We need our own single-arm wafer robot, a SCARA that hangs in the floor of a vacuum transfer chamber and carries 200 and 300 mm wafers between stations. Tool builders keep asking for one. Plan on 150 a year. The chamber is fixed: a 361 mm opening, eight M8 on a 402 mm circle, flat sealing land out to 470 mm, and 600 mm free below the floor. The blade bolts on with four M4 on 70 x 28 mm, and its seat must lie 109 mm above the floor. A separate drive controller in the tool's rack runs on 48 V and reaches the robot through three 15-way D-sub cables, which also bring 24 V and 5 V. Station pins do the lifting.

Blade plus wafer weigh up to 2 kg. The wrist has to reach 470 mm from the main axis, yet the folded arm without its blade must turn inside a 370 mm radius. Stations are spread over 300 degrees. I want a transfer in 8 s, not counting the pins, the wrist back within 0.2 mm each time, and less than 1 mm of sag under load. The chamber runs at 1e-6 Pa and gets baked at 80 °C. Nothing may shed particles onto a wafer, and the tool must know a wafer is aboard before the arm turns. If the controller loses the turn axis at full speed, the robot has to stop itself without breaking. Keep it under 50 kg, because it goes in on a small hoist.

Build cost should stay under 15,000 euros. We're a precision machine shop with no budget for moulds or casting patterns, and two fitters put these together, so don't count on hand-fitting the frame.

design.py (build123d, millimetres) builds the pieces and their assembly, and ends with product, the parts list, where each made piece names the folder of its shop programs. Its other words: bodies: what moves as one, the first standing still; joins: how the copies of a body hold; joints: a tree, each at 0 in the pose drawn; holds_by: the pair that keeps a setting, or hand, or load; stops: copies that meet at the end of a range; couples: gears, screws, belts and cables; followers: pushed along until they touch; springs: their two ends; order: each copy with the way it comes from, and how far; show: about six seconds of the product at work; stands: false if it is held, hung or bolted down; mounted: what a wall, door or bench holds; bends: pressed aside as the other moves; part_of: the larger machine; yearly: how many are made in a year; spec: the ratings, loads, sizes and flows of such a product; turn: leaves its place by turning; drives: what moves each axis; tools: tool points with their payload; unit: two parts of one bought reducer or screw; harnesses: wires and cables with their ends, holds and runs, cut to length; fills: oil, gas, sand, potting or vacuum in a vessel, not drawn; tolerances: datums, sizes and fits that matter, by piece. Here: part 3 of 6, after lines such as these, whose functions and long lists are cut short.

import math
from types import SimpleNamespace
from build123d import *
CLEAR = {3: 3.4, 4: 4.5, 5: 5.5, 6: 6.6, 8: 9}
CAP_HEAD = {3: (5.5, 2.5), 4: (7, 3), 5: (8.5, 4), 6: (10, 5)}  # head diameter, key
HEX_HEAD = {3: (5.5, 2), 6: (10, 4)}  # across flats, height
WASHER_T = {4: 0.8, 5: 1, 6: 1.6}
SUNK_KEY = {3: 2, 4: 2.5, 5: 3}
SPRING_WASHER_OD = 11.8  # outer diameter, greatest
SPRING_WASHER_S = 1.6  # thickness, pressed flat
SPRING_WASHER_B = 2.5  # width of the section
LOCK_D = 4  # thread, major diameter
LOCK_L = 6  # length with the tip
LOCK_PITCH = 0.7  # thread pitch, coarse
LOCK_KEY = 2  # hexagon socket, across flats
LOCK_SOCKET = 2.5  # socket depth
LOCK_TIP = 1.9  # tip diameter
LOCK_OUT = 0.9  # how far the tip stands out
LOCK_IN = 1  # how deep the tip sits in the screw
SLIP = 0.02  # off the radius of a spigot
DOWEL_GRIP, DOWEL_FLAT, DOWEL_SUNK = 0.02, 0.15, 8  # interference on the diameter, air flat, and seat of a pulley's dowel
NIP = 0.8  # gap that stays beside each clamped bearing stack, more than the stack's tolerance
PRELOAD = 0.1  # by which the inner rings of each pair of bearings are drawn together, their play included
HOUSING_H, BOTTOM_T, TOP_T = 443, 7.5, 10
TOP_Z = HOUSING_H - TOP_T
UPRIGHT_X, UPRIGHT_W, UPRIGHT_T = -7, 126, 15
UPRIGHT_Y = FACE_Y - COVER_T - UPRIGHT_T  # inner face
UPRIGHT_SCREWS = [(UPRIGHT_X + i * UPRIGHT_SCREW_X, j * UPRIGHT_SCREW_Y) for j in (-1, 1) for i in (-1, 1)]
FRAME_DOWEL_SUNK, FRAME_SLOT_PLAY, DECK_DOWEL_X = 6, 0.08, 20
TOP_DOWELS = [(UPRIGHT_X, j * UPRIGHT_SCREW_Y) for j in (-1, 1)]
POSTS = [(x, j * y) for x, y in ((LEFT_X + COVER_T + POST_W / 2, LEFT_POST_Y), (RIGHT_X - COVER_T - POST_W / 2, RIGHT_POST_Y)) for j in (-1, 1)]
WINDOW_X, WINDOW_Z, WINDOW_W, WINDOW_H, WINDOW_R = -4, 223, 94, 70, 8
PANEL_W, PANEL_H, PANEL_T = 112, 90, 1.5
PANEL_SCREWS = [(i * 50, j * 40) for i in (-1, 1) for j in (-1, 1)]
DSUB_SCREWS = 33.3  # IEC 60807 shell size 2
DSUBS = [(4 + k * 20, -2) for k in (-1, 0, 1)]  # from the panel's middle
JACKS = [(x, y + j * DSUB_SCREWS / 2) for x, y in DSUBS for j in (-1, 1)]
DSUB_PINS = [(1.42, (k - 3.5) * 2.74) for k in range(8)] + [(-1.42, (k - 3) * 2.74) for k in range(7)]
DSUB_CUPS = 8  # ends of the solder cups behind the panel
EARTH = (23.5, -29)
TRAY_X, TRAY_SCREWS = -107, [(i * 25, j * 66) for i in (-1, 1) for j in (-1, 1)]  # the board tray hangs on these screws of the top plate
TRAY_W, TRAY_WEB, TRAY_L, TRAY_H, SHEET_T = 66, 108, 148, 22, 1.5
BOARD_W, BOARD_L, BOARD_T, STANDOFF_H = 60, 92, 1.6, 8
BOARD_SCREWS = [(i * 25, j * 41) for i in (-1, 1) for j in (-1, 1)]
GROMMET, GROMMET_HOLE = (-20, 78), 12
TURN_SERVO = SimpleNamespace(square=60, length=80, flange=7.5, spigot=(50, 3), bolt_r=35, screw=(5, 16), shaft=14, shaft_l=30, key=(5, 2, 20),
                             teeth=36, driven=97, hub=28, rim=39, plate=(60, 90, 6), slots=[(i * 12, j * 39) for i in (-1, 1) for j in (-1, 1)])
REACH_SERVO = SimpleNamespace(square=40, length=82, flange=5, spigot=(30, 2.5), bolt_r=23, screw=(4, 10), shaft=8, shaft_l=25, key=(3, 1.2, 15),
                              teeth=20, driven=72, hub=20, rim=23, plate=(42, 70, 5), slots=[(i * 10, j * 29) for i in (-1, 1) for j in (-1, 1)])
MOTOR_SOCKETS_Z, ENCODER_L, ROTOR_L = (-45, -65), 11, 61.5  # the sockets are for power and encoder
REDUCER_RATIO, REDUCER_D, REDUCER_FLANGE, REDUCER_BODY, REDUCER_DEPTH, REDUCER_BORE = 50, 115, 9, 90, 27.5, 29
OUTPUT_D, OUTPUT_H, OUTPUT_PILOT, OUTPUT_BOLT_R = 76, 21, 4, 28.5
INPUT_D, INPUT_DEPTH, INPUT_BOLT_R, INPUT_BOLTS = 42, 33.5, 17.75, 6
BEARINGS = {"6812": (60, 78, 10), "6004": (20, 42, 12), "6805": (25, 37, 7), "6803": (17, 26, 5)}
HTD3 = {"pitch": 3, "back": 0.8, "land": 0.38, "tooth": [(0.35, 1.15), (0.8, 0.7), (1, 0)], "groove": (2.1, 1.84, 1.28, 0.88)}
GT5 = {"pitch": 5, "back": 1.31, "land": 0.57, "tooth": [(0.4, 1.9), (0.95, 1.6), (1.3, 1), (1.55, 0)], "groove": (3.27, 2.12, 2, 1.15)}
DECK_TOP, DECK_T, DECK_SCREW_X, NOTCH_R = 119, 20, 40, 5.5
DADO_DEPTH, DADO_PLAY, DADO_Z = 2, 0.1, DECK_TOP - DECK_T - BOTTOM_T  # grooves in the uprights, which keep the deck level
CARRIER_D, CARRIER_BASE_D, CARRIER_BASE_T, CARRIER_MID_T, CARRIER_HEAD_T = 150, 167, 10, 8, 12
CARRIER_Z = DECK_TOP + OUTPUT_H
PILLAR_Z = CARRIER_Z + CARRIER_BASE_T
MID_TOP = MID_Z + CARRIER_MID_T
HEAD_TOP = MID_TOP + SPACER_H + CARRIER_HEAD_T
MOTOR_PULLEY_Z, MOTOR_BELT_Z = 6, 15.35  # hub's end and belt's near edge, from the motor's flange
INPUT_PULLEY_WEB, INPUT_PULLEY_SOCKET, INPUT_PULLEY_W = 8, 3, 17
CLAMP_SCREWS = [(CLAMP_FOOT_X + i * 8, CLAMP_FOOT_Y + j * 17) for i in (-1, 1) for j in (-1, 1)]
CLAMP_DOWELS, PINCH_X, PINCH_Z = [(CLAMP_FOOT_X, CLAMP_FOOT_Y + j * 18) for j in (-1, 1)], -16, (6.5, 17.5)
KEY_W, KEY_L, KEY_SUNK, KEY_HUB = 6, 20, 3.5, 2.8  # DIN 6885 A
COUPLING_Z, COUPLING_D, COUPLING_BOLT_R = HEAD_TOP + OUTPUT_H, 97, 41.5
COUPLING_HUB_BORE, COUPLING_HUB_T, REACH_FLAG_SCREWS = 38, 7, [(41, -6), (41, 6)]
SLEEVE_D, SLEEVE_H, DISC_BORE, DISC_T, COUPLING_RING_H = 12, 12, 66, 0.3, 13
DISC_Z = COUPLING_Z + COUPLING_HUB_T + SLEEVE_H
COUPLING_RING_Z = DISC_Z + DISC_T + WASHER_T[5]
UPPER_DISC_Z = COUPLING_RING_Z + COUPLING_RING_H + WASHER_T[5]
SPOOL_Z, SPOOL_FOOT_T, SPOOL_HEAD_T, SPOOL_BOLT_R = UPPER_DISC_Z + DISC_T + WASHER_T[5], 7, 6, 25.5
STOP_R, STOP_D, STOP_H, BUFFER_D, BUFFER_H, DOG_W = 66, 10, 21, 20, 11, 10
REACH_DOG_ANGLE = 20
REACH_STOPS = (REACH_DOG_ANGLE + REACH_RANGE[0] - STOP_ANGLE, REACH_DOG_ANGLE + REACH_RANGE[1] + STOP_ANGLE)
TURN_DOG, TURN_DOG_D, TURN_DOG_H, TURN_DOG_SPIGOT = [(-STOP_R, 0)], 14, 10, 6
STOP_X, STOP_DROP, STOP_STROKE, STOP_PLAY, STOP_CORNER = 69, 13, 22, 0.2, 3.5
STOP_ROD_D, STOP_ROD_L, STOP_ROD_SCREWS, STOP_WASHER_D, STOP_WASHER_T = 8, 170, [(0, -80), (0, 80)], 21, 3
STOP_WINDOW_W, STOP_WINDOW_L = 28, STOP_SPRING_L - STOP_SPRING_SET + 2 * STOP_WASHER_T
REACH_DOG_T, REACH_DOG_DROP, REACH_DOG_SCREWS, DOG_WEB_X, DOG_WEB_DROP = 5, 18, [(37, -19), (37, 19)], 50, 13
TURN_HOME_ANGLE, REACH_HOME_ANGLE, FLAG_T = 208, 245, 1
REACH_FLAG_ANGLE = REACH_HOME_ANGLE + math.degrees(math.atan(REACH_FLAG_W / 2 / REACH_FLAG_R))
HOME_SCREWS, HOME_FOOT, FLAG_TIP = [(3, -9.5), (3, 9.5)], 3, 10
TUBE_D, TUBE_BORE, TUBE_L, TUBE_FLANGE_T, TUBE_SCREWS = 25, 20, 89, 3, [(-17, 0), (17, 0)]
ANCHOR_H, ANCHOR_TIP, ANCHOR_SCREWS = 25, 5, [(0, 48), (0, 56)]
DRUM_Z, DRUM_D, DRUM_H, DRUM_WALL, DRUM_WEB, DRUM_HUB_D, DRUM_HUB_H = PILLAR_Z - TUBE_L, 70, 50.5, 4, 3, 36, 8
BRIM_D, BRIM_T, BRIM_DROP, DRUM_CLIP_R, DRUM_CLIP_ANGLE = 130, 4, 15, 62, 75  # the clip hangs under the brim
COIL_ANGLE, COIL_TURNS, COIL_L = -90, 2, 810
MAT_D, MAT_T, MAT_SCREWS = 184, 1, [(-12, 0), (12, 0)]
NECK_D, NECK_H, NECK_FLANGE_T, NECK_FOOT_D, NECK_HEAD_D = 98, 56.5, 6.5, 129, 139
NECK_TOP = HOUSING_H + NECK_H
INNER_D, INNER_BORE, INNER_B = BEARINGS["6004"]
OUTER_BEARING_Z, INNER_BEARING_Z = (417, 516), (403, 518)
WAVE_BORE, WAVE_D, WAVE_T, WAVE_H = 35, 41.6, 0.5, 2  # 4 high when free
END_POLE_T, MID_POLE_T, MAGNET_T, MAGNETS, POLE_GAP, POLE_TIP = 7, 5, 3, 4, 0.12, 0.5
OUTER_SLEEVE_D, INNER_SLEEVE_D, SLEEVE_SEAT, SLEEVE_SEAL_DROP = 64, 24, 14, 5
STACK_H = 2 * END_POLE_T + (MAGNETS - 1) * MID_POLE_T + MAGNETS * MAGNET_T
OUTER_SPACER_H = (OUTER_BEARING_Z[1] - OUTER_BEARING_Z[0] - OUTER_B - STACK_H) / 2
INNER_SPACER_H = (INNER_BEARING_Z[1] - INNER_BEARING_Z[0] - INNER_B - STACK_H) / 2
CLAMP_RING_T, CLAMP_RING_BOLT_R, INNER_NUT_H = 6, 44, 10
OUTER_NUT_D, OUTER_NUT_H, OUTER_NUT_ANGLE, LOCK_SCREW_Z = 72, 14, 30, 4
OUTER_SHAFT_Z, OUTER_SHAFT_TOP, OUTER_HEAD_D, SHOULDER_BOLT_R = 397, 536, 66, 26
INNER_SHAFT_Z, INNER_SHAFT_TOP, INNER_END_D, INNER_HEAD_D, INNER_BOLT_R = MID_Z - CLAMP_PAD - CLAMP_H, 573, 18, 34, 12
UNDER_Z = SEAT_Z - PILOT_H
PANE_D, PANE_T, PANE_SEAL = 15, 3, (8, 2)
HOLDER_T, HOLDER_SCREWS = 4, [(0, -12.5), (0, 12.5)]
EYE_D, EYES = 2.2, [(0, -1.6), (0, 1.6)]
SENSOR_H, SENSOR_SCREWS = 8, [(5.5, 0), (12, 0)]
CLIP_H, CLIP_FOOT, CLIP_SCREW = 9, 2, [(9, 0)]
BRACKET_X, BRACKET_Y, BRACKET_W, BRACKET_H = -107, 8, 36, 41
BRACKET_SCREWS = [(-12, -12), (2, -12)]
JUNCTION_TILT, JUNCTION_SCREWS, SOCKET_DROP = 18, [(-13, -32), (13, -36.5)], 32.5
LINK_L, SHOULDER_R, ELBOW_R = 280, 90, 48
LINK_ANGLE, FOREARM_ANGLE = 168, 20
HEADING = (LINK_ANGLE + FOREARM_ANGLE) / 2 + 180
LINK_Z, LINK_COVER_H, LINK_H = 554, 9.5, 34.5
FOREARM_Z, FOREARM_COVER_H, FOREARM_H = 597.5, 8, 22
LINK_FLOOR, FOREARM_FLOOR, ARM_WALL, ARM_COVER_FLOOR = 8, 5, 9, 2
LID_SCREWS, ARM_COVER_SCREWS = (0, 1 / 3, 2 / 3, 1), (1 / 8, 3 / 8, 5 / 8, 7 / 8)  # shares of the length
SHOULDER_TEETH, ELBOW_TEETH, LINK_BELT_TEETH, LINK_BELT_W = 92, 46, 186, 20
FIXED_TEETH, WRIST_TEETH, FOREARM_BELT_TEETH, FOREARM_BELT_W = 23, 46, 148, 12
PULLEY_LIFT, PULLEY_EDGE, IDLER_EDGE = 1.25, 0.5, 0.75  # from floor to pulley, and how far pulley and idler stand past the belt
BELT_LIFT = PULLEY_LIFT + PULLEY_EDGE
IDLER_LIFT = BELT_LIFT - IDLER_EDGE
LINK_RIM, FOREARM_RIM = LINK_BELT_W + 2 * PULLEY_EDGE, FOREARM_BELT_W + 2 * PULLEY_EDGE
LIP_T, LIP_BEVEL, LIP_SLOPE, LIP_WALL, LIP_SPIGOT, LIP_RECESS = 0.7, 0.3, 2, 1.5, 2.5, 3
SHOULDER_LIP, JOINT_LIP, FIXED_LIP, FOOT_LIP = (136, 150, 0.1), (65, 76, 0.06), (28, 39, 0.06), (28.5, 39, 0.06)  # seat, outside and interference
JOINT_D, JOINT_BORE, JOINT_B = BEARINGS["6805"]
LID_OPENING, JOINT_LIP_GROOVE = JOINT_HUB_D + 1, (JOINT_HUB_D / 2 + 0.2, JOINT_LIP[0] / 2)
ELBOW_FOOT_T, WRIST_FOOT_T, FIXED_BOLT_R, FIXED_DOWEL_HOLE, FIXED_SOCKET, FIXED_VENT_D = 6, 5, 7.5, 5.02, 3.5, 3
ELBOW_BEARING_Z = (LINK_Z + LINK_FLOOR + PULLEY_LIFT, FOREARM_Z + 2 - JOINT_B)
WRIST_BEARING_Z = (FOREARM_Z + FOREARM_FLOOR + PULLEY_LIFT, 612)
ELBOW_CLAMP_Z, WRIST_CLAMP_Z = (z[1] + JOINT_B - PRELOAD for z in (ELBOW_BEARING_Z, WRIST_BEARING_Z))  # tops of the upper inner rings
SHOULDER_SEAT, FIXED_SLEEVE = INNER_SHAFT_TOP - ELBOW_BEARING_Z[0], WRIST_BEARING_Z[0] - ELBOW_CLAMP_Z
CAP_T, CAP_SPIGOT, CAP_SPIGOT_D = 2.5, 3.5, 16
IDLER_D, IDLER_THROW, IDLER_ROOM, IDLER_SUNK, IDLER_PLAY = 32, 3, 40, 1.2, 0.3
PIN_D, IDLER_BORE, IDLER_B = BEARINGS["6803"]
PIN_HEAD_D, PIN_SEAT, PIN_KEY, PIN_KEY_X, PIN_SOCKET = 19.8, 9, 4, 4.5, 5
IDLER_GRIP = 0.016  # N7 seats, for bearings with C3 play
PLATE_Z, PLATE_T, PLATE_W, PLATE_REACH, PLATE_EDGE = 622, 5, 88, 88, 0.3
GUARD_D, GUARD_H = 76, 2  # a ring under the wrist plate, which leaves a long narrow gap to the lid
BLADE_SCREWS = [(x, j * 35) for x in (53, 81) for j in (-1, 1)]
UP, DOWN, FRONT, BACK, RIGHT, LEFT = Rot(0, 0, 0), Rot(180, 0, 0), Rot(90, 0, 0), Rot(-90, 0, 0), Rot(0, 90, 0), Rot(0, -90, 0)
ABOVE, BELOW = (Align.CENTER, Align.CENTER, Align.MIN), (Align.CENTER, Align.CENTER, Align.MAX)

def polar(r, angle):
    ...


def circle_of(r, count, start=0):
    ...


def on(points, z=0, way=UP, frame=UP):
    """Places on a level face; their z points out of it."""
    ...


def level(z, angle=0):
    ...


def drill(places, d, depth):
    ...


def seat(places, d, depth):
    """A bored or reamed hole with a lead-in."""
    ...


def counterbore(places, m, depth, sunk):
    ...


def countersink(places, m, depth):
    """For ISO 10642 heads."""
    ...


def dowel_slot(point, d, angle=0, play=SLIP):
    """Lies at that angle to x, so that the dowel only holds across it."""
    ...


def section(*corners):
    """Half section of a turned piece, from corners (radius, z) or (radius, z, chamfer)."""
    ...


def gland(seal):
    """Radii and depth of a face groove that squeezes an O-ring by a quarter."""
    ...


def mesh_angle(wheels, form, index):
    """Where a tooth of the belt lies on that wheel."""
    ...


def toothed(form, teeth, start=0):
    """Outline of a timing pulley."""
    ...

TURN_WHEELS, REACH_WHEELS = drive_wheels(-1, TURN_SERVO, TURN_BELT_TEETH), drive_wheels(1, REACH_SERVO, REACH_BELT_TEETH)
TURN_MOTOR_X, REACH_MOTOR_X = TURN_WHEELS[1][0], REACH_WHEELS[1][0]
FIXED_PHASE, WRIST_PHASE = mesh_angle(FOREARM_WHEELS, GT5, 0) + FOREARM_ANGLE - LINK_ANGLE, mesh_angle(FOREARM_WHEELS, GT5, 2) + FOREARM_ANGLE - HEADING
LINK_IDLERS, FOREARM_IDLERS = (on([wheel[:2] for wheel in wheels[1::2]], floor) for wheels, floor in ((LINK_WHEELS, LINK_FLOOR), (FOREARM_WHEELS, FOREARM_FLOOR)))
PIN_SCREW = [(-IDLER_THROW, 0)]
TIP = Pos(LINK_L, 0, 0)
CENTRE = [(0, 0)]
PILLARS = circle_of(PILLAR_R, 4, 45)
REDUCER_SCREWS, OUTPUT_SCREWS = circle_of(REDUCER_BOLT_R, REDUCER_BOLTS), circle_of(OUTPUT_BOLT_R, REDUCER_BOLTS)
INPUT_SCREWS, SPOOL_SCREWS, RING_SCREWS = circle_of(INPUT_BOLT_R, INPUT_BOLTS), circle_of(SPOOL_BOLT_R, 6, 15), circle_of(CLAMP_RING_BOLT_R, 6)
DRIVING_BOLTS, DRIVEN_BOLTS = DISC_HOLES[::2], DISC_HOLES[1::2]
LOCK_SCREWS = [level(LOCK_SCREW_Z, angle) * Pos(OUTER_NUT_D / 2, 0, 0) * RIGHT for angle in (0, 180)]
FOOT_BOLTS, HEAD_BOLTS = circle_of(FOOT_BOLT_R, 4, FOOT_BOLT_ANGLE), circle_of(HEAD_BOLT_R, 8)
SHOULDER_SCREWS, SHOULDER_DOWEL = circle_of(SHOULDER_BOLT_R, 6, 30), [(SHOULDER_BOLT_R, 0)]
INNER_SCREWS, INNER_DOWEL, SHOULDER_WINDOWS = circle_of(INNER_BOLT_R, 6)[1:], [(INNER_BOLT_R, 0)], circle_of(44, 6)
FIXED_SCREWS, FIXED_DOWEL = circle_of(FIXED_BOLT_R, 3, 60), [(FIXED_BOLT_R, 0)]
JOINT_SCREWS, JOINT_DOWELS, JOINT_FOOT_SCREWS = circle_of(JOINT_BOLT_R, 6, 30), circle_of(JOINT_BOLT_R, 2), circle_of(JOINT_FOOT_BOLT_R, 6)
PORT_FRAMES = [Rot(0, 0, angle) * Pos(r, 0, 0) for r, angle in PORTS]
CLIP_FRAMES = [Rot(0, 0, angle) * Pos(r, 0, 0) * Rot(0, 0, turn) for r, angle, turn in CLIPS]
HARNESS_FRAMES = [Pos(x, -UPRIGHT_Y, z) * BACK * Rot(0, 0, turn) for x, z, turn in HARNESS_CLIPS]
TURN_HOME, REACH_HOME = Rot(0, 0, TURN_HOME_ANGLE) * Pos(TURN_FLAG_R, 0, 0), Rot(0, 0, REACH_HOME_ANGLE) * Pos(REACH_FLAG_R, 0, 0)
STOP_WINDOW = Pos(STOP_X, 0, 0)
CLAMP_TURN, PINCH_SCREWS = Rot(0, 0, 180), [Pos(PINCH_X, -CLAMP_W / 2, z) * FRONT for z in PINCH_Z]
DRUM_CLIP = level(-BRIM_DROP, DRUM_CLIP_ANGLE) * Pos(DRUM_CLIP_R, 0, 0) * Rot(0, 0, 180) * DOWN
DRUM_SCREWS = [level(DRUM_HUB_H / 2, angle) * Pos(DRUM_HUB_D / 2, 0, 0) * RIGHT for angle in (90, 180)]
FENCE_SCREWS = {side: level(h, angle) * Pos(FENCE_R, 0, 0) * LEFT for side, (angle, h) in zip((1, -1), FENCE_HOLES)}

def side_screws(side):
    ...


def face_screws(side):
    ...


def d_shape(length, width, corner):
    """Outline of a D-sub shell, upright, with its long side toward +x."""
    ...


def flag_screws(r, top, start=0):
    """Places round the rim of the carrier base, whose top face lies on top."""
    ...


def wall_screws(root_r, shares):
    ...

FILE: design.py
def make_fixed_pulley():
    """Its sleeve, on z = 0, clamps the elbow's inner rings. Three screws at 3 kN each hold 20 N m there by friction;
    the hardened dowel bears as much alone, at 136 MPa in shear"""
    low, top = FIXED_SLEEVE, FIXED_SLEEVE + FOREARM_RIM
    with BuildPart() as pulley:
        extrude(level(low) * toothed(GT5, FIXED_TEETH, FIXED_PHASE), top - low)
        Cylinder(FOOT_LIP[0] / 2, low, align=ABOVE)
        seat(on(CENTRE, top), FIXED_LIP[0], LIP_RECESS)
        drill(on(CENTRE, 0, DOWN), JOINT_D + 2 * SLIP, FIXED_SOCKET)
        counterbore(on(FIXED_SCREWS, top), 4, top, 4.5)
        drill(on(CENTRE, top), FIXED_VENT_D, top)
        drill(on(FIXED_DOWEL, top), FIXED_DOWEL_HOLE, top)
    return pulley.part


def make_wrist_cap():  # preloads the wrist's bearings
    spigot = CAP_SPIGOT_D / 2 - SLIP
    with BuildPart() as cap:
        revolve(section((0, -CAP_SPIGOT), (spigot, -CAP_SPIGOT, 0.3), (spigot, 0), (14.25, 0), (14.25, CAP_T, 0.3), (0, CAP_T)))
        countersink(on(CENTRE, CAP_T), 5, CAP_T + CAP_SPIGOT)
    return cap.part


def make_wrist_plate():
    with BuildPart() as plate:
        with BuildSketch() as outline:
            Circle(PLATE_W / 2)
            Rectangle(PLATE_REACH, PLATE_W, align=(Align.MIN, Align.CENTER))
            fillet(outline.vertices().group_by(Axis.X)[-1], 1)
        extrude(amount=PLATE_T)
        chamfer(plate.edges().filter_by(Plane.XY), PLATE_EDGE)
        revolve(section((LID_OPENING / 2, -GUARD_H), (GUARD_D / 2, -GUARD_H), (GUARD_D / 2, 0), (LID_OPENING / 2, 0)))
        countersink(on(JOINT_SCREWS, PLATE_T), 4, PLATE_T)
        drill(on(JOINT_DOWELS[:1], PLATE_T), 3 + SLIP, PLATE_T)
        extrude(dowel_slot(JOINT_DOWELS[1], 3), PLATE_T, mode=Mode.SUBTRACT)
        with Locations(*on(BLADE_SCREWS, PLATE_T)):
            CounterSinkHole(2, 3.5, counter_sink_angle=120)  # M4, the blade's seat
    return plate.part


def key_socket():
    return Rot(0, 0, 90) * hexagon(PIN_KEY + 0.1)


def idler_pin(belt_w):
    """Stands on the link's floor and swings about its screw. A key in the socket beside the screw turns and holds it from above; its head keeps the bearings on."""
    r, top = (PIN_D - SLIP) / 2, BELT_LIFT + belt_w + IDLER_EDGE
    head = top - IDLER_SUNK + IDLER_PLAY
    with BuildPart() as pin:
        revolve(section((0, 0), (r, 0, 0.3), (r, head), (PIN_HEAD_D / 2, head), (PIN_HEAD_D / 2, top, 0.2), (0, top)))
        counterbore(on(PIN_SCREW, top), 4, top, top - PIN_SEAT)
        drill(on([(PIN_KEY_X, 0)], top), PIN_KEY, PIN_SOCKET + 2)
        extrude(Pos(PIN_KEY_X, 0, top) * key_socket(), -PIN_SOCKET, mode=Mode.SUBTRACT)
    return pin.part


def idler_roller(belt_w):
    """Plain, and wider than the room between the pulleys' flanges."""
    top = belt_w + 2 * IDLER_EDGE
    r, bore, shoulder, upper = IDLER_D / 2, (IDLER_BORE - IDLER_GRIP) / 2, IDLER_BORE / 2 - 1, top - IDLER_SUNK - IDLER_B
    with BuildPart() as roller:
        revolve(section((bore, 0, 0.3), (r, 0, 0.2), (r, top, 0.2), (bore, top, 0.3), (bore, upper), (shoulder, upper), (shoulder, IDLER_B), (bore, IDLER_B)))
    return roller.part


def make_idler_spacer():
    """Keeps the idler's bearings off the floor"""
    with BuildPart() as spacer:
        Cylinder(PIN_HEAD_D / 2, IDLER_LIFT, align=ABOVE)
        Hole(PIN_D / 2 + 0.1)
    return spacer.part


def make_link_idler_pin():
    return idler_pin(LINK_BELT_W)


def make_link_idler():
    return idler_roller(LINK_BELT_W)


def make_forearm_idler_pin():
    return idler_pin(FOREARM_BELT_W)


def make_forearm_idler():
    return idler_roller(FOREARM_BELT_W)


# ======== Bought parts

def hexagon(across_flats, z=0):
    with BuildSketch(Plane.XY.offset(z), mode=Mode.PRIVATE) as shape:
        RegularPolygon(across_flats / 2, 6, major_radius=False)
    return shape.sketch


def make_cap_screw(m, length):
    head, key = CAP_HEAD[m]
    with BuildPart() as screw:
        revolve(section((0, -length), (m / 2, -length, 0.12 * m), (m / 2, 0), (head / 2, 0), (head / 2, m, 0.1 * m), (0, m)))
        extrude(hexagon(key, m), -0.55 * m, mode=Mode.SUBTRACT)
    return screw.part


def make_sunk_screw(m, length):
    with BuildPart() as screw:
        revolve(section((0, -length), (m / 2, -length, 0.1 * m), (m / 2, -0.62 * m), (1.12 * m, 0), (0, 0)))
        extrude(hexagon(SUNK_KEY[m]), -0.44 * m, mode=Mode.SUBTRACT)
    return screw.part


def make_cover_screw():
    with BuildPart() as screw:
        with BuildSketch(Plane.XZ):
            with BuildLine():
                Polyline((1.55, 2.2), (0, 2.2), (0, -8), (1.5, -8), (2, -7.5), (2, 0), (3.8, 0), (3.8, 0.35))
                RadiusArc((3.8, 0.35), (1.55, 2.2), -4.5)
            make_face()
        revolve()
        extrude(hexagon(2.5, 2.2), -1.6, mode=Mode.SUBTRACT)
    return screw.part


def make_hex_screw(m, length):
    across_flats, head = HEX_HEAD[m]
    flat = across_flats / 2
    with BuildPart() as screw:
        revolve(section((0, -length), (m / 2, -length, 0.12 * m), (m / 2, 0), (1.2 * flat, 0), (1.2 * flat, head - 0.15 * flat), (0.95 * flat, head), (0, head)))
        extrude(hexagon(across_flats, -length), length + head, mode=Mode.INTERSECT)
    return screw.part


def make_set_screw(length):  # M4
    with BuildPart() as screw:
        revolve(section((0, -length), (2, -length, 0.45), (2, 0), (0, 0)))
        extrude(hexagon(2), -2, mode=Mode.SUBTRACT)
    return screw.part


def make_vented_screw(make_screw, m, length):
    """Drilled through, so that no air is trapped under it in vacuum."""
    with BuildPart() as screw:
        add(make_screw(m, length))
        Hole(m / 8)
    return screw.part


def make_earth_nut():
    with BuildPart() as nut:
        extrude(hexagon(7), 3.2)
        Hole(2)
    return nut.part


def make_dowel(d, length):
    """A flat along its side vents the blind seat."""
    with BuildPart() as pin:
        revolve(section((0, 0), (d / 2, 0, d / 10), (d / 2, length, d / 10), (0, length)))
        split(bisect_by=Plane.YZ.offset(d / 2 - DOWEL_FLAT), keep=Keep.BOTTOM)
    return pin.part


def make_ring(bore, outside, height):
    """Washers, sleeves, standoffs and ring magnets."""
    with BuildPart() as ring:
        Cylinder(outside / 2, height, align=ABOVE)
        Hole(bore / 2)
    return ring.part


def make_spring_washer_washer():
    with BuildPart() as washer:
        Cylinder(SPRING_WASHER_OD / 2, SPRING_WASHER_S, align=(Align.CENTER, Align.CENTER, Align.MIN))
        Cylinder(SPRING_WASHER_OD / 2 - SPRING_WASHER_B, 3 * SPRING_WASHER_S, mode=Mode.SUBTRACT)
        with Locations(Location((SPRING_WASHER_OD / 2, 0, SPRING_WASHER_S / 2), (30, 0, 0))):  # the slanting split
            Box(SPRING_WASHER_OD / 2, 0.12 * SPRING_WASHER_B + 0.1, 4 * SPRING_WASHER_S, mode=Mode.SUBTRACT)
    return washer.part


def make_lock_screw():
    up = (Align.CENTER, Align.CENTER, Align.MIN)
    with BuildPart() as screw:
        with Locations((0, 0, LOCK_OUT)):
            Cylinder(LOCK_D / 2, LOCK_L - LOCK_OUT, align=up)
        chamfer(screw.edges().filter_by(GeomType.CIRCLE), 0.6 * LOCK_PITCH)
        with Locations((0, 0, LOCK_OUT)):
            Cylinder(LOCK_TIP / 2, LOCK_IN, align=up, mode=Mode.SUBTRACT)
        with BuildSketch(Plane.XY.offset(LOCK_L)):
            RegularPolygon(LOCK_KEY / 2, 6, major_radius=False)
        extrude(amount=-LOCK_SOCKET, mode=Mode.SUBTRACT)
    return screw.part


def make_lock_tip():
    with BuildPart() as tip:
        Cylinder(LOCK_TIP / 2, LOCK_OUT + LOCK_IN, align=(Align.CENTER, Align.CENTER, Align.MIN))
        chamfer(tip.edges().sort_by(Axis.Z)[0], 0.08 * LOCK_TIP)
    return tip.part


def make_wave_washer():
    """Three waves, at its working height."""
    wave = (WAVE_H - WAVE_T) / 2
    rims = [Edge.make_spline([(*polar(d / 2, angle), wave + polar(wave, 3 * angle)[0]) for angle in range(0, 360, 10)], periodic=True) for d in (WAVE_BORE, WAVE_D)]
    with BuildPart() as washer:
        extrude(Face.make_surface_from_curves(*rims), WAVE_T, dir=(0, 0, 1))
    return washer.part


def make_clinch_nut():
    with BuildPart() as nut:
        revolve(section((2.5, -0.9), (3.2, -0.9), (3.2, 0), (4.35, 0), (4.35, 2), (2.5, 2)))
    return nut.part


def make_inner_nut():
    with BuildPart() as nut:
        revolve(section((INNER_D / 2, 0), (16, 0, 0.5), (16, INNER_NUT_H - 0.5), (13.25, INNER_NUT_H - 0.5), (13.25, INNER_NUT_H), (INNER_D / 2, INNER_NUT_H)))
        with PolarLocations(16, 4):
            Box(4, 4, INNER_NUT_H, align=ABOVE, mode=Mode.SUBTRACT)
    return nut.part


def make_shaft_key():
    with BuildPart() as key:
        with BuildSketch():
            SlotOverall(KEY_L, KEY_W)
        extrude(amount=KEY_W)
    return key.part


def make_o_ring(bore, cord):
    with BuildPart() as ring:
        Torus((bore + cord) / 2, cord / 2)
    return ring.part


def ball_track(number, play, mode):
    bore, outside, width = BEARINGS[number]
    with Locations((0, 0, width / 2)):
        Torus((bore + outside) / 4, 0.15 * (outside - bore) + play, mode=mode)


def make_inner_ring(number):
    bore, outside, width = BEARINGS[number]
    with BuildPart() as ring:
        add(make_ring(bore, bore + 0.32 * (outside - bore), width))
        ball_track(number, 1.2 * PRELOAD, Mode.SUBTRACT)
    return ring.part


def make_outer_ring(number):
    """In one with its balls and its shields, which stand back from its faces"""
    bore, outside, width = BEARINGS[number]
    gap, land = (bore + 0.34 * (outside - bore)) / 2, (bore + 0.66 * (outside - bore)) / 2
    with BuildPart() as ring:
        revolve(section((gap, 0.2), (land, 0.2), (land, 0), (outside / 2, 0, 0.3), (outside / 2, width, 0.3), (land, width), (land, width - 0.2), (gap, width - 0.2)))
        ball_track(number, 0, Mode.ADD)
    return ring.part


def make_motor_case(servo):
    """The flange lies on z = 0, and the sockets face +y."""
    side, (spigot, high), m, bolts = servo.square, servo.spigot, servo.screw[0], circle_of(servo.bolt_r, 4, 45)
    with BuildPart() as case:
        Box(side, side, servo.length - ENCODER_L, align=BELOW)
        chamfer(case.edges().filter_by(Axis.Z), 0.06 * side)
        drill(on(bolts), CLEAR[m], servo.flange)
        with Locations((0, 0, -servo.length)):
            Box(side - 4, side - 4, ENCODER_L, align=ABOVE)
        drill(on(bolts, -servo.flange), 2.25 * m, servo.length)
        Cylinder(spigot / 2, high, align=ABOVE)
        with Locations(*[(0, side / 2, z) for z in MOTOR_SOCKETS_Z]):
            Box(12, 12, 7)
        drill(on(CENTRE, high), servo.shaft + 0.2, high + ROTOR_L + 4)
    return case.part


def make_motor_shaft(servo):
    r, (width, proud, length) = servo.shaft / 2, servo.key
    with BuildPart() as shaft:
        revolve(section((0, -ROTOR_L), (r, -ROTOR_L), (r, servo.shaft_l, 0.3), (0, servo.shaft_l)))
        with Locations((r, 0, servo.shaft_l - 3)):
            Box(2 * proud, width, length, align=BELOW)  # key
    return shaft.part


def make_motor_pulley(servo):
    width, proud, _ = servo.key
    with BuildPart() as pulley:
        Cylinder(servo.hub / 2, 7.5, align=ABOVE)
        with Locations((0, 0, 7.5), (0, 0, 19)):
            Cylinder(servo.rim / 2, 1.2, align=ABOVE)
        extrude(level(8.7) * toothed(HTD3, servo.teeth), 10.3)
        Hole(servo.shaft / 2)
        with Locations((servo.shaft / 2, 0, 0)):
            Box(2 * proud + 0.4, width, 21, align=ABOVE, mode=Mode.SUBTRACT)
        drill([level(3.75, angle) * Pos(servo.hub / 2, 0, 0) * RIGHT for angle in (0, 90)], 4, servo.hub / 2)
    return pulley.part


def make_stop_rod():
    with BuildPart() as rod:
        revolve(section((0, -STOP_ROD_L / 2), (STOP_ROD_D / 2, -STOP_ROD_L / 2, 0.5), (STOP_ROD_D / 2, STOP_ROD_L / 2, 0.5), (0, STOP_ROD_L / 2)))
    return rod.part


def make_reducer_housing():
    body, hollow = REDUCER_BODY / 2, OUTPUT_D / 2 + 0.45
    with BuildPart() as case:
        revolve(section((17.95, -REDUCER_DEPTH), (body, -REDUCER_DEPTH, 0.8), (body, 0), (REDUCER_D / 2, 0), (REDUCER_D / 2, REDUCER_FLANGE),
                        (body, REDUCER_FLANGE), (body, OUTPUT_H - OUTPUT_PILOT, 0.8), (hollow, OUTPUT_H - OUTPUT_PILOT), (hollow, 2), (17.95, 2)))
        drill(on(REDUCER_SCREWS, REDUCER_FLANGE), CLEAR[4], REDUCER_FLANGE)
    return case.part


def make_reducer_output():
    with BuildPart() as disc:
        revolve(section((17.95, 2.3), (OUTPUT_D / 2, 2.3, 0.5), (OUTPUT_D / 2, OUTPUT_H, 0.5), (17.95, OUTPUT_H)))
        drill(on(OUTPUT_SCREWS, OUTPUT_H), 4, 6)
    return disc.part


def make_reducer_input():
    collar = -REDUCER_DEPTH - 0.4
    with BuildPart() as shaft:
        revolve(section((REDUCER_BORE / 2, -INPUT_DEPTH), (INPUT_D / 2, -INPUT_DEPTH, 0.3), (INPUT_D / 2, collar), (17.5, collar),
                        (17.5, OUTPUT_H + 1, 0.5), (REDUCER_BORE / 2, OUTPUT_H + 1, 0.5)))
        drill(on(INPUT_SCREWS, -INPUT_DEPTH, DOWN), 3, 4.5)
    return shaft.part


def make_home_sensor():
    with BuildPart() as sensor:
        with BuildSketch():
            RectangleRounded(13, 26, 3)
        extrude(amount=HOME_FOOT)
        Box(13, 7, 15, align=ABOVE)
        with Locations((0, 0, 6)):
            Box(5, 7, 9, align=ABOVE, mode=Mode.SUBTRACT)
        drill(on(HOME_SCREWS, HOME_FOOT), CLEAR[3], HOME_FOOT)
    return sensor.part


def make_wafer_sensor():
    """Its two lenses look out of z = 0, beside the origin."""
    with BuildPart() as sensor:
        with BuildSketch():
            with Locations((5.5, 0)):
                RectangleRounded(21, 11, 1)
        extrude(amount=SENSOR_H)
        drill(on(EYES, 0, DOWN), 2, 0.5)
        counterbore(on(SENSOR_SCREWS, SENSOR_H), 3, SENSOR_H, 3)
    return sensor.part


def make_sensor_window():
    with BuildPart() as pane:
        Cylinder(PANE_D / 2, PANE_T, align=ABOVE)
    return pane.part


def make_cable_clip(bore):
    """Stands on z = 0; the cables pass along y."""
    with BuildPart() as clip:
        with BuildSketch(Plane.XZ):
            Rectangle(13, CLIP_FOOT, align=(Align.MIN, Align.MIN))
            Rectangle(4, CLIP_H, align=(Align.CENTER, Align.MIN))
            with Locations((0, CLIP_H)):
                Circle(bore / 2 + 1.5)
                Circle(bore / 2 + 0.1, mode=Mode.SUBTRACT)
        extrude(amount=3.5, both=True)
        drill(on(CLIP_SCREW, CLIP_FOOT), CLEAR[3], CLIP_FOOT)
    return clip.part


def make_junction_case():
    """Hangs aslant behind the plug bracket, whose back is z = 0; the boot closes a spare inlet."""
    with BuildPart() as case:
        with BuildSketch() as outline:
            with Locations(Pos(-6, -34.5) * Rot(0, 0, JUNCTION_TILT)):
                Polygon((-25, -4), (-10, -9.5), (22, -9.5), (22, 5), (-8, 12), (-19, 12), (-23, 8), align=None)
            fillet(outline.vertices(), 1.5)
        extrude(amount=-13)
        with Locations(Pos(-27, -42, -6.5) * Rot(0, 0, 30) * LEFT):
            Cone(4.2, 3.6, 9, align=ABOVE)
        drill(on(JUNCTION_SCREWS), 3, 8)
    return case.part


def make_junction_socket():
    with BuildPart() as socket:
        with Locations((-2, -SOCKET_DROP, 0)):
            Box(10, 6, 14, align=ABOVE)
        with Locations((0, -SOCKET_DROP, 9.5)):
            Box(6, 4, 7, mode=Mode.SUBTRACT)
    return socket.part


def make_junction_plug():
    with BuildPart() as plug:
        with Locations((10, -SOCKET_DROP, 9.5)):
            Box(14, 5, 8.5)
        with Locations((0, -SOCKET_DROP, 9.5)):
            Box(6, 4.04, 7)
        chamfer(plug.edges().group_by(Axis.X)[-1], 0.6)
    return plug.part

def make_grommet():
    r = GROMMET_HOLE / 2
    with BuildPart() as grommet:
        revolve(section((1.9, -TOP_T - 1.5, 0.7), (r + 1, -TOP_T - 1.5, 0.7), (r + 1, -TOP_T), (r, -TOP_T), (r, 0), (r + 2, 0), (r + 2, 1.5, 0.7), (1.9, 1.5, 1)))
    return grommet.part


def make_dsub_shell():
    """The flange's front lies on z = 0, behind the panel."""
    with BuildPart() as shell:
        with BuildSketch():
            RectangleRounded(12.5, 39.2, 1)
        extrude(amount=-0.8)
        with Locations((0, -DSUB_SCREWS / 2), (0, DSUB_SCREWS / 2)):
            Cylinder(2.6, 4, align=BELOW)  # clinch nuts
            Hole(1.5)
        extrude(level(-4) * d_shape(27, 9.3, 2.9), 10)
        extrude(level(-4) * d_shape(26, 8.4, 2.5), 10, mode=Mode.SUBTRACT)
    return shell.part


def make_dsub_insert():
    with BuildPart() as insert:
        extrude(level(-5) * d_shape(26, 8.4, 2.5), 5.5)
        drill(on(DSUB_PINS, 0.5), 1, 5.5)
    return insert.part


def make_dsub_pins():
    with BuildPart() as pins:
        with Locations(*on(DSUB_PINS, -DSUB_CUPS)):
            Cylinder(0.5, DSUB_CUPS + 5.3, align=ABOVE)
    return pins.part


def make_jack_screw():
    with BuildPart() as screw:
        extrude(hexagon(4.75), 4.5)
        Cylinder(1.5, 5.5, align=BELOW)
        drill(on(CENTRE, 4.5), 2.6, 3.5)
    return screw.part


# ======== Where the pieces stand

DECK, HEAD = level(DECK_TOP), level(HEAD_TOP)
TURN_MOTOR, REACH_MOTOR = Pos(TURN_MOTOR_X, 0, DECK_TOP - DECK_T) * DOWN, Pos(REACH_MOTOR_X, 0, MID_TOP)
PANEL = Pos(WINDOW_X, PANEL_T - UPRIGHT_Y, WINDOW_Z) * FRONT
TRAY = Pos(TRAY_X, 0, TOP_Z)
BOARD = TRAY * level(SHEET_T - TRAY_H - STANDOFF_H) * DOWN
BRACKET = Pos(BRACKET_X, BRACKET_Y, UNDER_Z)
JUNCTION = BRACKET * Pos(0, SHEET_T, 0) * FRONT
REACH_DOG, REACH_FLAG = (level(COUPLING_Z + COUPLING_HUB_T, angle) for angle in (REACH_DOG_ANGLE, REACH_FLAG_ANGLE))
OUTER_NUT = level(OUTER_BEARING_Z[0] + PRELOAD - OUTER_NUT_H, OUTER_NUT_ANGLE)
TURN_FLAG = level(DECK_TOP + FLAG_TIP, TURN_HOME_ANGLE)
DRUM = level(DRUM_Z, COIL_ANGLE - 360 * COIL_TURNS - DRUM_CLIP_ANGLE)
SHAFT_CLAMP = level(INNER_SHAFT_Z) * CLAMP_TURN
LINK = level(LINK_Z, LINK_ANGLE)
ELBOW = Pos(*polar(LINK_L, LINK_ANGLE))
FOREARM = ELBOW * level(FOREARM_Z, FOREARM_ANGLE)
WRIST = ELBOW * Pos(*polar(LINK_L, FOREARM_ANGLE))
HAND = WRIST * level(PLATE_Z, HEADING)
FIXED_PULLEY = ELBOW * level(ELBOW_CLAMP_Z, LINK_ANGLE)
WRIST_CAP = WRIST * level(WRIST_CLAMP_Z)

PLACES, RIDES = {}, {}


def copies(piece, places, body="frame"):
    """Notes further copies of a repeated piece and the body that they ride on; gives their names."""
    known = PLACES.setdefault(piece, [])
    names = [f"{piece}-{len(known) + k + 1}" for k in range(len(places))]
    known += places
    RIDES.setdefault(body, []).extend(names)
    return names


def place_of(name):
    piece, _, number = name.rpartition("-")
    return PLACES[piece][int(number) - 1]


def placed(piece, shape):
    return [place * shape for place in PLACES[piece]]


def bearing(number, place, inner_body, outer_body, preload=0):
    return copies(f"Bearing {number} inner ring", [place * level(-preload)], inner_body) + copies(f"Bearing {number} outer ring", [place], outer_body)


def neck_bolts(places):
    """For each place a plain washer, a spring washer and a hexagon bolt."""
    return list(zip(*[copies(piece, [place * level(k * WASHER_T[6]) for place in places])
                      for k, piece in enumerate(("Washer M6", "Spring washer M6", "Hex screw M6x20"))]))


def disc_bolts(places, length):
    """Washers behind a coupling disc, washers before it, and screws."""
    return [copies(piece, [place * level(z) for place in places], "link")
            for piece, z in (("Washer M5", 0), ("Washer M5", WASHER_T[5] + DISC_T), (f"Cap screw M5x{length}", 2 * WASHER_T[5] + DISC_T))]


def drive_train(axis, servo, names, seat, motor, sockets, wheels, stands_on, moves):
    """Servo motor, belt stage and hollow strain wave reducer."""
    case, spindle, plate, pulley, driven = names
    rotor = Pos(motor.position) * Rot(0, 0, mesh_angle(wheels, HTD3, 1)) * Rot(*motor.orientation)
    shaft = seat * Rot(0, 0, mesh_angle(wheels, HTD3, 0))
    rotor_body, input_body = f"{axis} rotor", f"{axis} input"
    return {
        "servo": servo,
        "reducer": copies("Reducer housing", [seat], stands_on) + copies("Reducer output", [seat], moves) + copies("Reducer input", [shaft], input_body),
        "reducer screws": copies("Cap screw M4x16", on(REDUCER_SCREWS, REDUCER_FLANGE, frame=seat), stands_on),
        "input pulley": copies(driven, [shaft * level(-INPUT_DEPTH)], input_body),
        "input screws": copies("Cap screw M3x12", on(INPUT_SCREWS, -INPUT_DEPTH - INPUT_PULLEY_WEB, DOWN, shaft), input_body),
        "motor": copies(case, [motor * Rot(0, 0, sockets)], stands_on) + copies(spindle, [rotor], rotor_body),
        "plate": copies(plate, [motor], stands_on),
        "motor screws": copies("Cap screw M{}x{}".format(*servo.screw), on(circle_of(servo.bolt_r, 4, 45), -servo.flange, DOWN, motor), stands_on),
        "plate screws": copies("Cap screw M4x12", on(servo.slots, servo.plate[2], frame=Pos(round(wheels[1][0]) - wheels[1][0], 0, 0) * motor), stands_on),
        "motor pulley": copies(pulley, [rotor * level(MOTOR_PULLEY_Z)], rotor_body),
        "set screws": copies("Set screw M4x5", [rotor * level(MOTOR_PULLEY_Z + 3.75, angle) * Pos(servo.shaft / 2 + key + 5, 0, 0) * RIGHT
                                                for angle, key in ((0, servo.key[1]), (90, 0))], rotor_body),
    }


def seal_stack(name, number, bearing_z, spacer_h, shaft_body, bore_body):
    """Two bearings, and between their spacers five poles and four magnets, from the vacuum end downward."""
    top, step = bearing_z[1] - spacer_h - END_POLE_T, MAGNET_T + MID_POLE_T
    return {
        "bearings": [bearing(number, level(z), shaft_body, bore_body, preload) for z, preload in zip(bearing_z[::-1], (0, -PRELOAD))],
        "sleeve": copies(f"{name} sleeve", [level(bearing_z[0] + BEARINGS[number][2] + PRELOAD)], shaft_body),
        "sleeve seal": copies(f"{name} sleeve seal", [level(bearing_z[1] - SLEEVE_SEAL_DROP)], shaft_body),
        "spacers": copies(f"{name} spacer", [level(bearing_z[1] - spacer_h), level(bearing_z[0] + BEARINGS[number][2])], bore_body),
        "ends": copies(f"{name} end pole", [level(top), level(top + 2 * END_POLE_T - STACK_H) * DOWN], bore_body),
        "middles": copies(f"{name} middle pole", [level(top - k * step) for k in range(1, MAGNETS)], bore_body),
        "magnets": copies(f"{name} magnet", [level(top - MAGNET_T - k * step) for k in range(MAGNETS)], bore_body),
        "o-rings": copies(f"{name} pole seal", [level(top + END_POLE_T / 2), *[level(top - k * step + MID_POLE_T / 2) for k in range(1, MAGNETS)],
                                                level(top + 1.5 * END_POLE_T - STACK_H)], bore_body),
    }


def idler_fittings(name, place, belt_w, body, roller_body):
    lift, upper = level(IDLER_LIFT), belt_w + 2 * IDLER_EDGE - IDLER_SUNK - IDLER_B
    return {
        "body": roller_body,
        "roller": copies(f"{name} idler", [place * lift], roller_body),
        "bearings": [bearing("6803", place * lift * level(z), body, roller_body) for z in (0, upper)],
        "pin": copies(f"{name} idler pin", [place], body),
        "spacer": copies("Idler spacer", [place], body),
        "screw": copies("Vented cap screw M4x16", on(PIN_SCREW, PIN_SEAT, frame=place), body),
    }


def belt_flanges(piece, foot, rim, body):
    return copies(piece, [foot * DOWN, foot * level(rim)], body)


def arm_fittings(body, frame, root_r, height, cover_h, idlers, belt_w):
    """Idlers, and the screws of lid and cover."""
    return {
        "idlers": [idler_fittings(body.title(), frame * idler, belt_w, body, f"{body} idler {side}") for idler, side in zip(idlers, ("right", "left"))],
        "lid screws": copies("Vented sunk screw M3x8", on(wall_screws(root_r, LID_SCREWS), height, frame=frame), body),
        "cover screws": copies("Vented sunk screw M3x16", on(wall_screws(root_r, ARM_COVER_SCREWS), -cover_h, DOWN, frame), body),
    }


# Frame, covers and connectors
posts = copies("Frame post", on(POSTS, BOTTOM_T))
bottom_screws = copies("Sunk screw M5x16", on(UPRIGHT_SCREWS + POSTS, 0, DOWN))
top_screws = copies("Cap screw M5x20", on(UPRIGHT_SCREWS, HOUSING_H)) + copies("Sunk screw M5x20", on(POSTS, HOUSING_H))
deck_screws = copies("Cap screw M5x20", [Pos(UPRIGHT_X + i * DECK_SCREW_X, j * (UPRIGHT_Y + UPRIGHT_T - 6), DECK_TOP - DECK_T / 2) * way
                                         for j, way in ((-1, FRONT), (1, BACK)) for i in (-1, 0, 1)])
top_dowels = copies("Dowel 5x16", on(TOP_DOWELS, TOP_Z - FRAME_DOWEL_SUNK))
deck_dowels = copies("Dowel 5x16", [Pos(UPRIGHT_X + DECK_DOWEL_X, j * (UPRIGHT_Y + DADO_DEPTH - FRAME_DOWEL_SUNK), DECK_TOP - DECK_T / 2) * way
                                    for j, way in ((-1, FRONT), (1, BACK))])
cover_screws = copies("Cover screw", [level(BOTTOM_T) * place for side in (-1, 1) for place in face_screws(side) + side_screws(side)])
panel_screws = copies("Cap screw M3x8", on(PANEL_SCREWS, 0, DOWN, PANEL))
dsubs = list(zip(*[copies(piece, on(DSUBS, frame=PANEL)) for piece in ("Connector shell", "Connector insert", "Connector pins")]))
jack_screws = copies("Jack screw", on(JACKS, PANEL_T, frame=PANEL))
earth_stud = copies("Earth stud", on([EARTH], 0, DOWN, PANEL))
earth_washers = copies("Earth washer", [PANEL * Pos(*EARTH, PANEL_T + z) for z in (0, 4)])
earth_nuts = copies("Earth nut", [PANEL * Pos(*EARTH, PANEL_T + WASHER_T[4] + z) for z in (0, 4)])
tray_screws = copies("Cap screw M5x16", on(TRAY_SCREWS, TOP_T, frame=TRAY))
tray_nuts = copies("Clinch nut", on(TRAY_SCREWS, -SHEET_T, DOWN, TRAY))
standoffs = copies("Board standoff", on(BOARD_SCREWS, SHEET_T - TRAY_H, DOWN, TRAY))
board_screws = copies("Cap screw M3x8", on(BOARD_SCREWS, BOARD_T, frame=BOARD))
harness_clips = copies("Cable clip 8", HARNESS_FRAMES[:4]) + copies("Cable clip 3", HARNESS_FRAMES[4:])
harness_clip_screws = copies("Cap screw M3x8", [place for clip in HARNESS_FRAMES for place in on(CLIP_SCREW, CLIP_FOOT, frame=clip)])

# Drives and carrier
turn = drive_train("turn", TURN_SERVO, ("Turn servo motor case", "Turn servo motor shaft", "Turn motor plate", "Turn motor pulley", "Turn input pulley"),
                   DECK, TURN_MOTOR, 0, TURN_WHEELS, "frame", "carrier")
reach = drive_train("reach", REACH_SERVO, ("Servo motor case", "Servo motor shaft", "Motor plate", "Motor pulley", "Input pulley"),
                    HEAD, REACH_MOTOR, 90, REACH_WHEELS, "carrier", "link")
base_screws = copies("Cap screw M4x10", on(OUTPUT_SCREWS, PILLAR_Z - 5), "carrier")
pillars = copies("Carrier pillar", on(PILLARS, PILLAR_Z), "carrier")
pillar_screws = copies("Sunk screw M5x20", on(PILLARS, CARRIER_Z, DOWN), "carrier")
spacers = copies("Carrier spacer", on(PILLARS, MID_TOP), "carrier")
tie_screws = copies("Cap screw M5x80", on(PILLARS, HEAD_TOP), "carrier")
clamp_screws = copies("Cap screw M5x35", on(CLAMP_SCREWS, 0, DOWN, SHAFT_CLAMP), "carrier")
clamp_dowels = copies("Dowel 5x16", on(CLAMP_DOWELS, MID_TOP, DOWN, CLAMP_TURN), "carrier")
pinch_screws = copies("Cap screw M5x35", [SHAFT_CLAMP * screw for screw in PINCH_SCREWS], "carrier")
tube_screws = copies("Cap screw M3x8", on(TUBE_SCREWS, PILLAR_Z + TUBE_FLANGE_T), "carrier")
anchor = copies("Cable anchor", [level(PILLAR_Z)], "carrier")
mat_screws = copies("Cap screw M3x8", on(MAT_SCREWS, BOTTOM_T + MAT_T))
fence_screws = copies("Cap screw M3x8", [level(BOTTOM_T) * screw for screw in FENCE_SCREWS.values()])
drum_screws = copies("Set screw M4x5", [DRUM * place * level(5 - SLIP - (DRUM_HUB_D - TUBE_D) / 2) for place in DRUM_SCREWS], "carrier")
drum_clip = copies("Cable clip 8", [DRUM * DRUM_CLIP], "carrier")
drum_clip_screw = copies("Cap screw M3x8", on(CLIP_SCREW, CLIP_FOOT, frame=DRUM * DRUM_CLIP), "carrier")
anchor_screws = copies("Cap screw M3x8", on(ANCHOR_SCREWS, PILLAR_Z + SHEET_T), "carrier")

# Double disc coupling
coupling_hub_screws = copies("Cap screw M4x12", on(OUTPUT_SCREWS, COUPLING_Z + COUPLING_HUB_T), "link")
sleeves = copies("Coupling sleeve", on(DRIVING_BOLTS, DISC_Z - SLEEVE_H), "link")
discs = copies("Coupling disc", [level(DISC_Z), level(UPPER_DISC_Z)], "link")
driving_washers = copies("Washer M5", on(DRIVING_BOLTS, DISC_Z + DISC_T), "link")
driving_screws = copies("Cap screw M5x20", on(DRIVING_BOLTS, COUPLING_RING_Z), "link")
under_ring = disc_bolts(on(DRIVEN_BOLTS, COUPLING_RING_Z, DOWN), 8)
over_ring = disc_bolts(on(DRIVEN_BOLTS, COUPLING_RING_Z + COUPLING_RING_H), 8)
under_spool = disc_bolts(on(DRIVING_BOLTS, SPOOL_Z, DOWN), 10)
spool_head_screws = copies("Cap screw M4x12", on(SPOOL_SCREWS, OUTER_SHAFT_Z - SPOOL_HEAD_T, DOWN), "link")

# Stops and home sensors
TURN_STOP, REACH_STOP = DECK * STOP_WINDOW, [HEAD * Rot(0, 0, angle) * Pos(STOP_R, 0, 0) for angle in REACH_STOPS]
stop_posts = copies("Stop post", REACH_STOP, "carrier")
buffers = copies("Stop buffer", [place * level(STOP_H - BUFFER_H) for place in REACH_STOP], "carrier")
STOP_ROD = TURN_STOP * level(-STOP_DROP) * BACK
STOP_ENDS = {"front stop washer": -1, "rear stop washer": 1}
stop_washers = [copies("Stop washer", [STOP_ROD * level((way * (STOP_WINDOW_L - STOP_WASHER_T) - STOP_WASHER_T) / 2)], body)[0] for body, way in STOP_ENDS.items()]
stop_rod_screws = copies("Set screw M4x5", on(STOP_ROD_SCREWS, STOP_ROD_D / 2 + 5 - STOP_DROP, frame=TURN_STOP))
turn_dog_screw = copies("Cap screw M5x10", on(TURN_DOG, PILLAR_Z), "carrier")
reach_dog_screws = copies("Cap screw M5x10", on(REACH_DOG_SCREWS, REACH_DOG_T, frame=REACH_DOG), "link")
turn_flag_screws = copies("Cap screw M3x8", flag_screws(CARRIER_BASE_D / 2 + FLAG_T, PILLAR_Z, TURN_HOME_ANGLE), "carrier")
reach_flag_screws = copies("Cap screw M3x8", on(REACH_FLAG_SCREWS, FLAG_T, frame=REACH_FLAG), "link")
home_sensors = copies("Home sensor", [DECK * TURN_HOME]) + copies("Home sensor", [HEAD * REACH_HOME], "carrier")
turn_home_screws = copies("Cap screw M3x8", on(HOME_SCREWS, HOME_FOOT, frame=DECK * TURN_HOME))
reach_home_screws = copies("Cap screw M3x8", on(HOME_SCREWS, HOME_FOOT, frame=HEAD * REACH_HOME), "carrier")

# Seal unit
outer_seal = seal_stack("Outer", "6812", OUTER_BEARING_Z, OUTER_SPACER_H, "link", "frame")
inner_seal = seal_stack("Inner", "6004", INNER_BEARING_Z, INNER_SPACER_H, "carrier", "link")
ring_screws = copies("Cap screw M4x12", on(RING_SCREWS, OUTER_BEARING_Z[0] - CLAMP_RING_T, DOWN))
lock_screws = list(zip(*[copies(piece, [OUTER_NUT * place * level(-LOCK_L) for place in LOCK_SCREWS], "link") for piece in ("Nut lock screw", "Nut lock screw tip")]))
foot_bolts = neck_bolts(on(FOOT_BOLTS, HOUSING_H + NECK_FLANGE_T))
head_bolts = neck_bolts(on(HEAD_BOLTS, NECK_TOP - NECK_FLANGE_T, DOWN))

# Under the flange
PORTS_BELOW, CLIPS_BELOW = ([frame * level(UNDER_Z) * DOWN for frame in frames] for frames in (PORT_FRAMES, CLIP_FRAMES))
pane_seals = copies("Window seal", [port * level(-PANE_T - gland(PANE_SEAL)[1] / 2) for port in PORTS_BELOW])
panes = copies("Sensor window", [port * level(-PANE_T) for port in PORTS_BELOW])
holders = copies("Sensor holder", PORTS_BELOW)
holder_screws = copies("Sunk screw M3x10", [place for port in PORTS_BELOW for place in on(HOLDER_SCREWS, HOLDER_T, frame=port)])
wafer_sensors = copies("Wafer sensor", [port * level(HOLDER_T) for port in PORTS_BELOW[:-1]])
sensor_screws = copies("Cap screw M3x8", [place for port in PORTS_BELOW[:-1] for place in on(SENSOR_SCREWS, HOLDER_T + SENSOR_H - 3, frame=port)])
clips = copies("Cable clip 4", CLIPS_BELOW[:2]) + copies("Cable clip 2", CLIPS_BELOW[2:])
clip_screws = copies("Cap screw M3x8", [place for clip in CLIPS_BELOW for place in on(CLIP_SCREW, CLIP_FOOT, frame=clip)])
bracket_screws = copies("Cap screw M3x8", on(BRACKET_SCREWS, -SHEET_T, DOWN, BRACKET))
junction_screws = copies("Cap screw M3x8", on(JUNCTION_SCREWS, SHEET_T, frame=JUNCTION))

# Arm
link = arm_fittings("link", LINK, SHOULDER_R, LINK_H, LINK_COVER_H, LINK_IDLERS, LINK_BELT_W)
forearm = arm_fittings("forearm", FOREARM, ELBOW_R, FOREARM_H, FOREARM_COVER_H, FOREARM_IDLERS, FOREARM_BELT_W)
flanges = {"Shoulder": belt_flanges("Shoulder belt flange", level(ELBOW_BEARING_Z[0]), LINK_RIM, "carrier"),
           "Elbow": belt_flanges("Joint belt flange", ELBOW * level(ELBOW_BEARING_Z[0]), LINK_RIM, "forearm"),
           "Wrist": belt_flanges("Joint belt flange", WRIST * level(WRIST_BEARING_Z[0]), FOREARM_RIM, "hand"),
           "Fixed": copies("Lower belt flange", [ELBOW * level(WRIST_BEARING_Z[0]) * DOWN], "link")
           + copies("Upper belt flange", [ELBOW * level(WRIST_BEARING_Z[0] + FOREARM_RIM)], "link")}
shoulder_screws = copies("Vented cap screw M5x35", on(SHOULDER_SCREWS, LINK_FLOOR, frame=LINK), "link")
shoulder_dowel = copies("Dowel 5x30", on(SHOULDER_DOWEL, OUTER_SHAFT_TOP - 7 - LINK_Z, frame=LINK), "link")
pulley_screws = copies("Vented cap screw M5x16", on(INNER_SCREWS, ELBOW_BEARING_Z[0] + LINK_RIM - 5), "carrier")
pulley_dowel = copies("Dowel 5x16", on(INNER_DOWEL, INNER_SHAFT_TOP - DOWEL_SUNK), "carrier")
elbow_foot_screws = copies("Vented sunk screw M4x12", on(JOINT_FOOT_SCREWS, -ELBOW_FOOT_T, DOWN, LINK * TIP), "link")
elbow_bearings = [bearing("6805", ELBOW * level(z), "link", "forearm", preload) for z, preload in zip(ELBOW_BEARING_Z, (0, PRELOAD))]
fixed_screws = copies("Vented cap screw M4x16", on(FIXED_SCREWS, WRIST_BEARING_Z[0] + FOREARM_RIM - 4.5 - ELBOW_CLAMP_Z, frame=FIXED_PULLEY), "link")
fixed_dowel = copies("Dowel 5x16", on(FIXED_DOWEL, FIXED_SOCKET - NIP - DOWEL_SUNK, frame=FIXED_PULLEY), "link")
forearm_screws = copies("Vented sunk screw M4x12", on(JOINT_SCREWS, FOREARM_FLOOR, frame=FOREARM), "forearm")
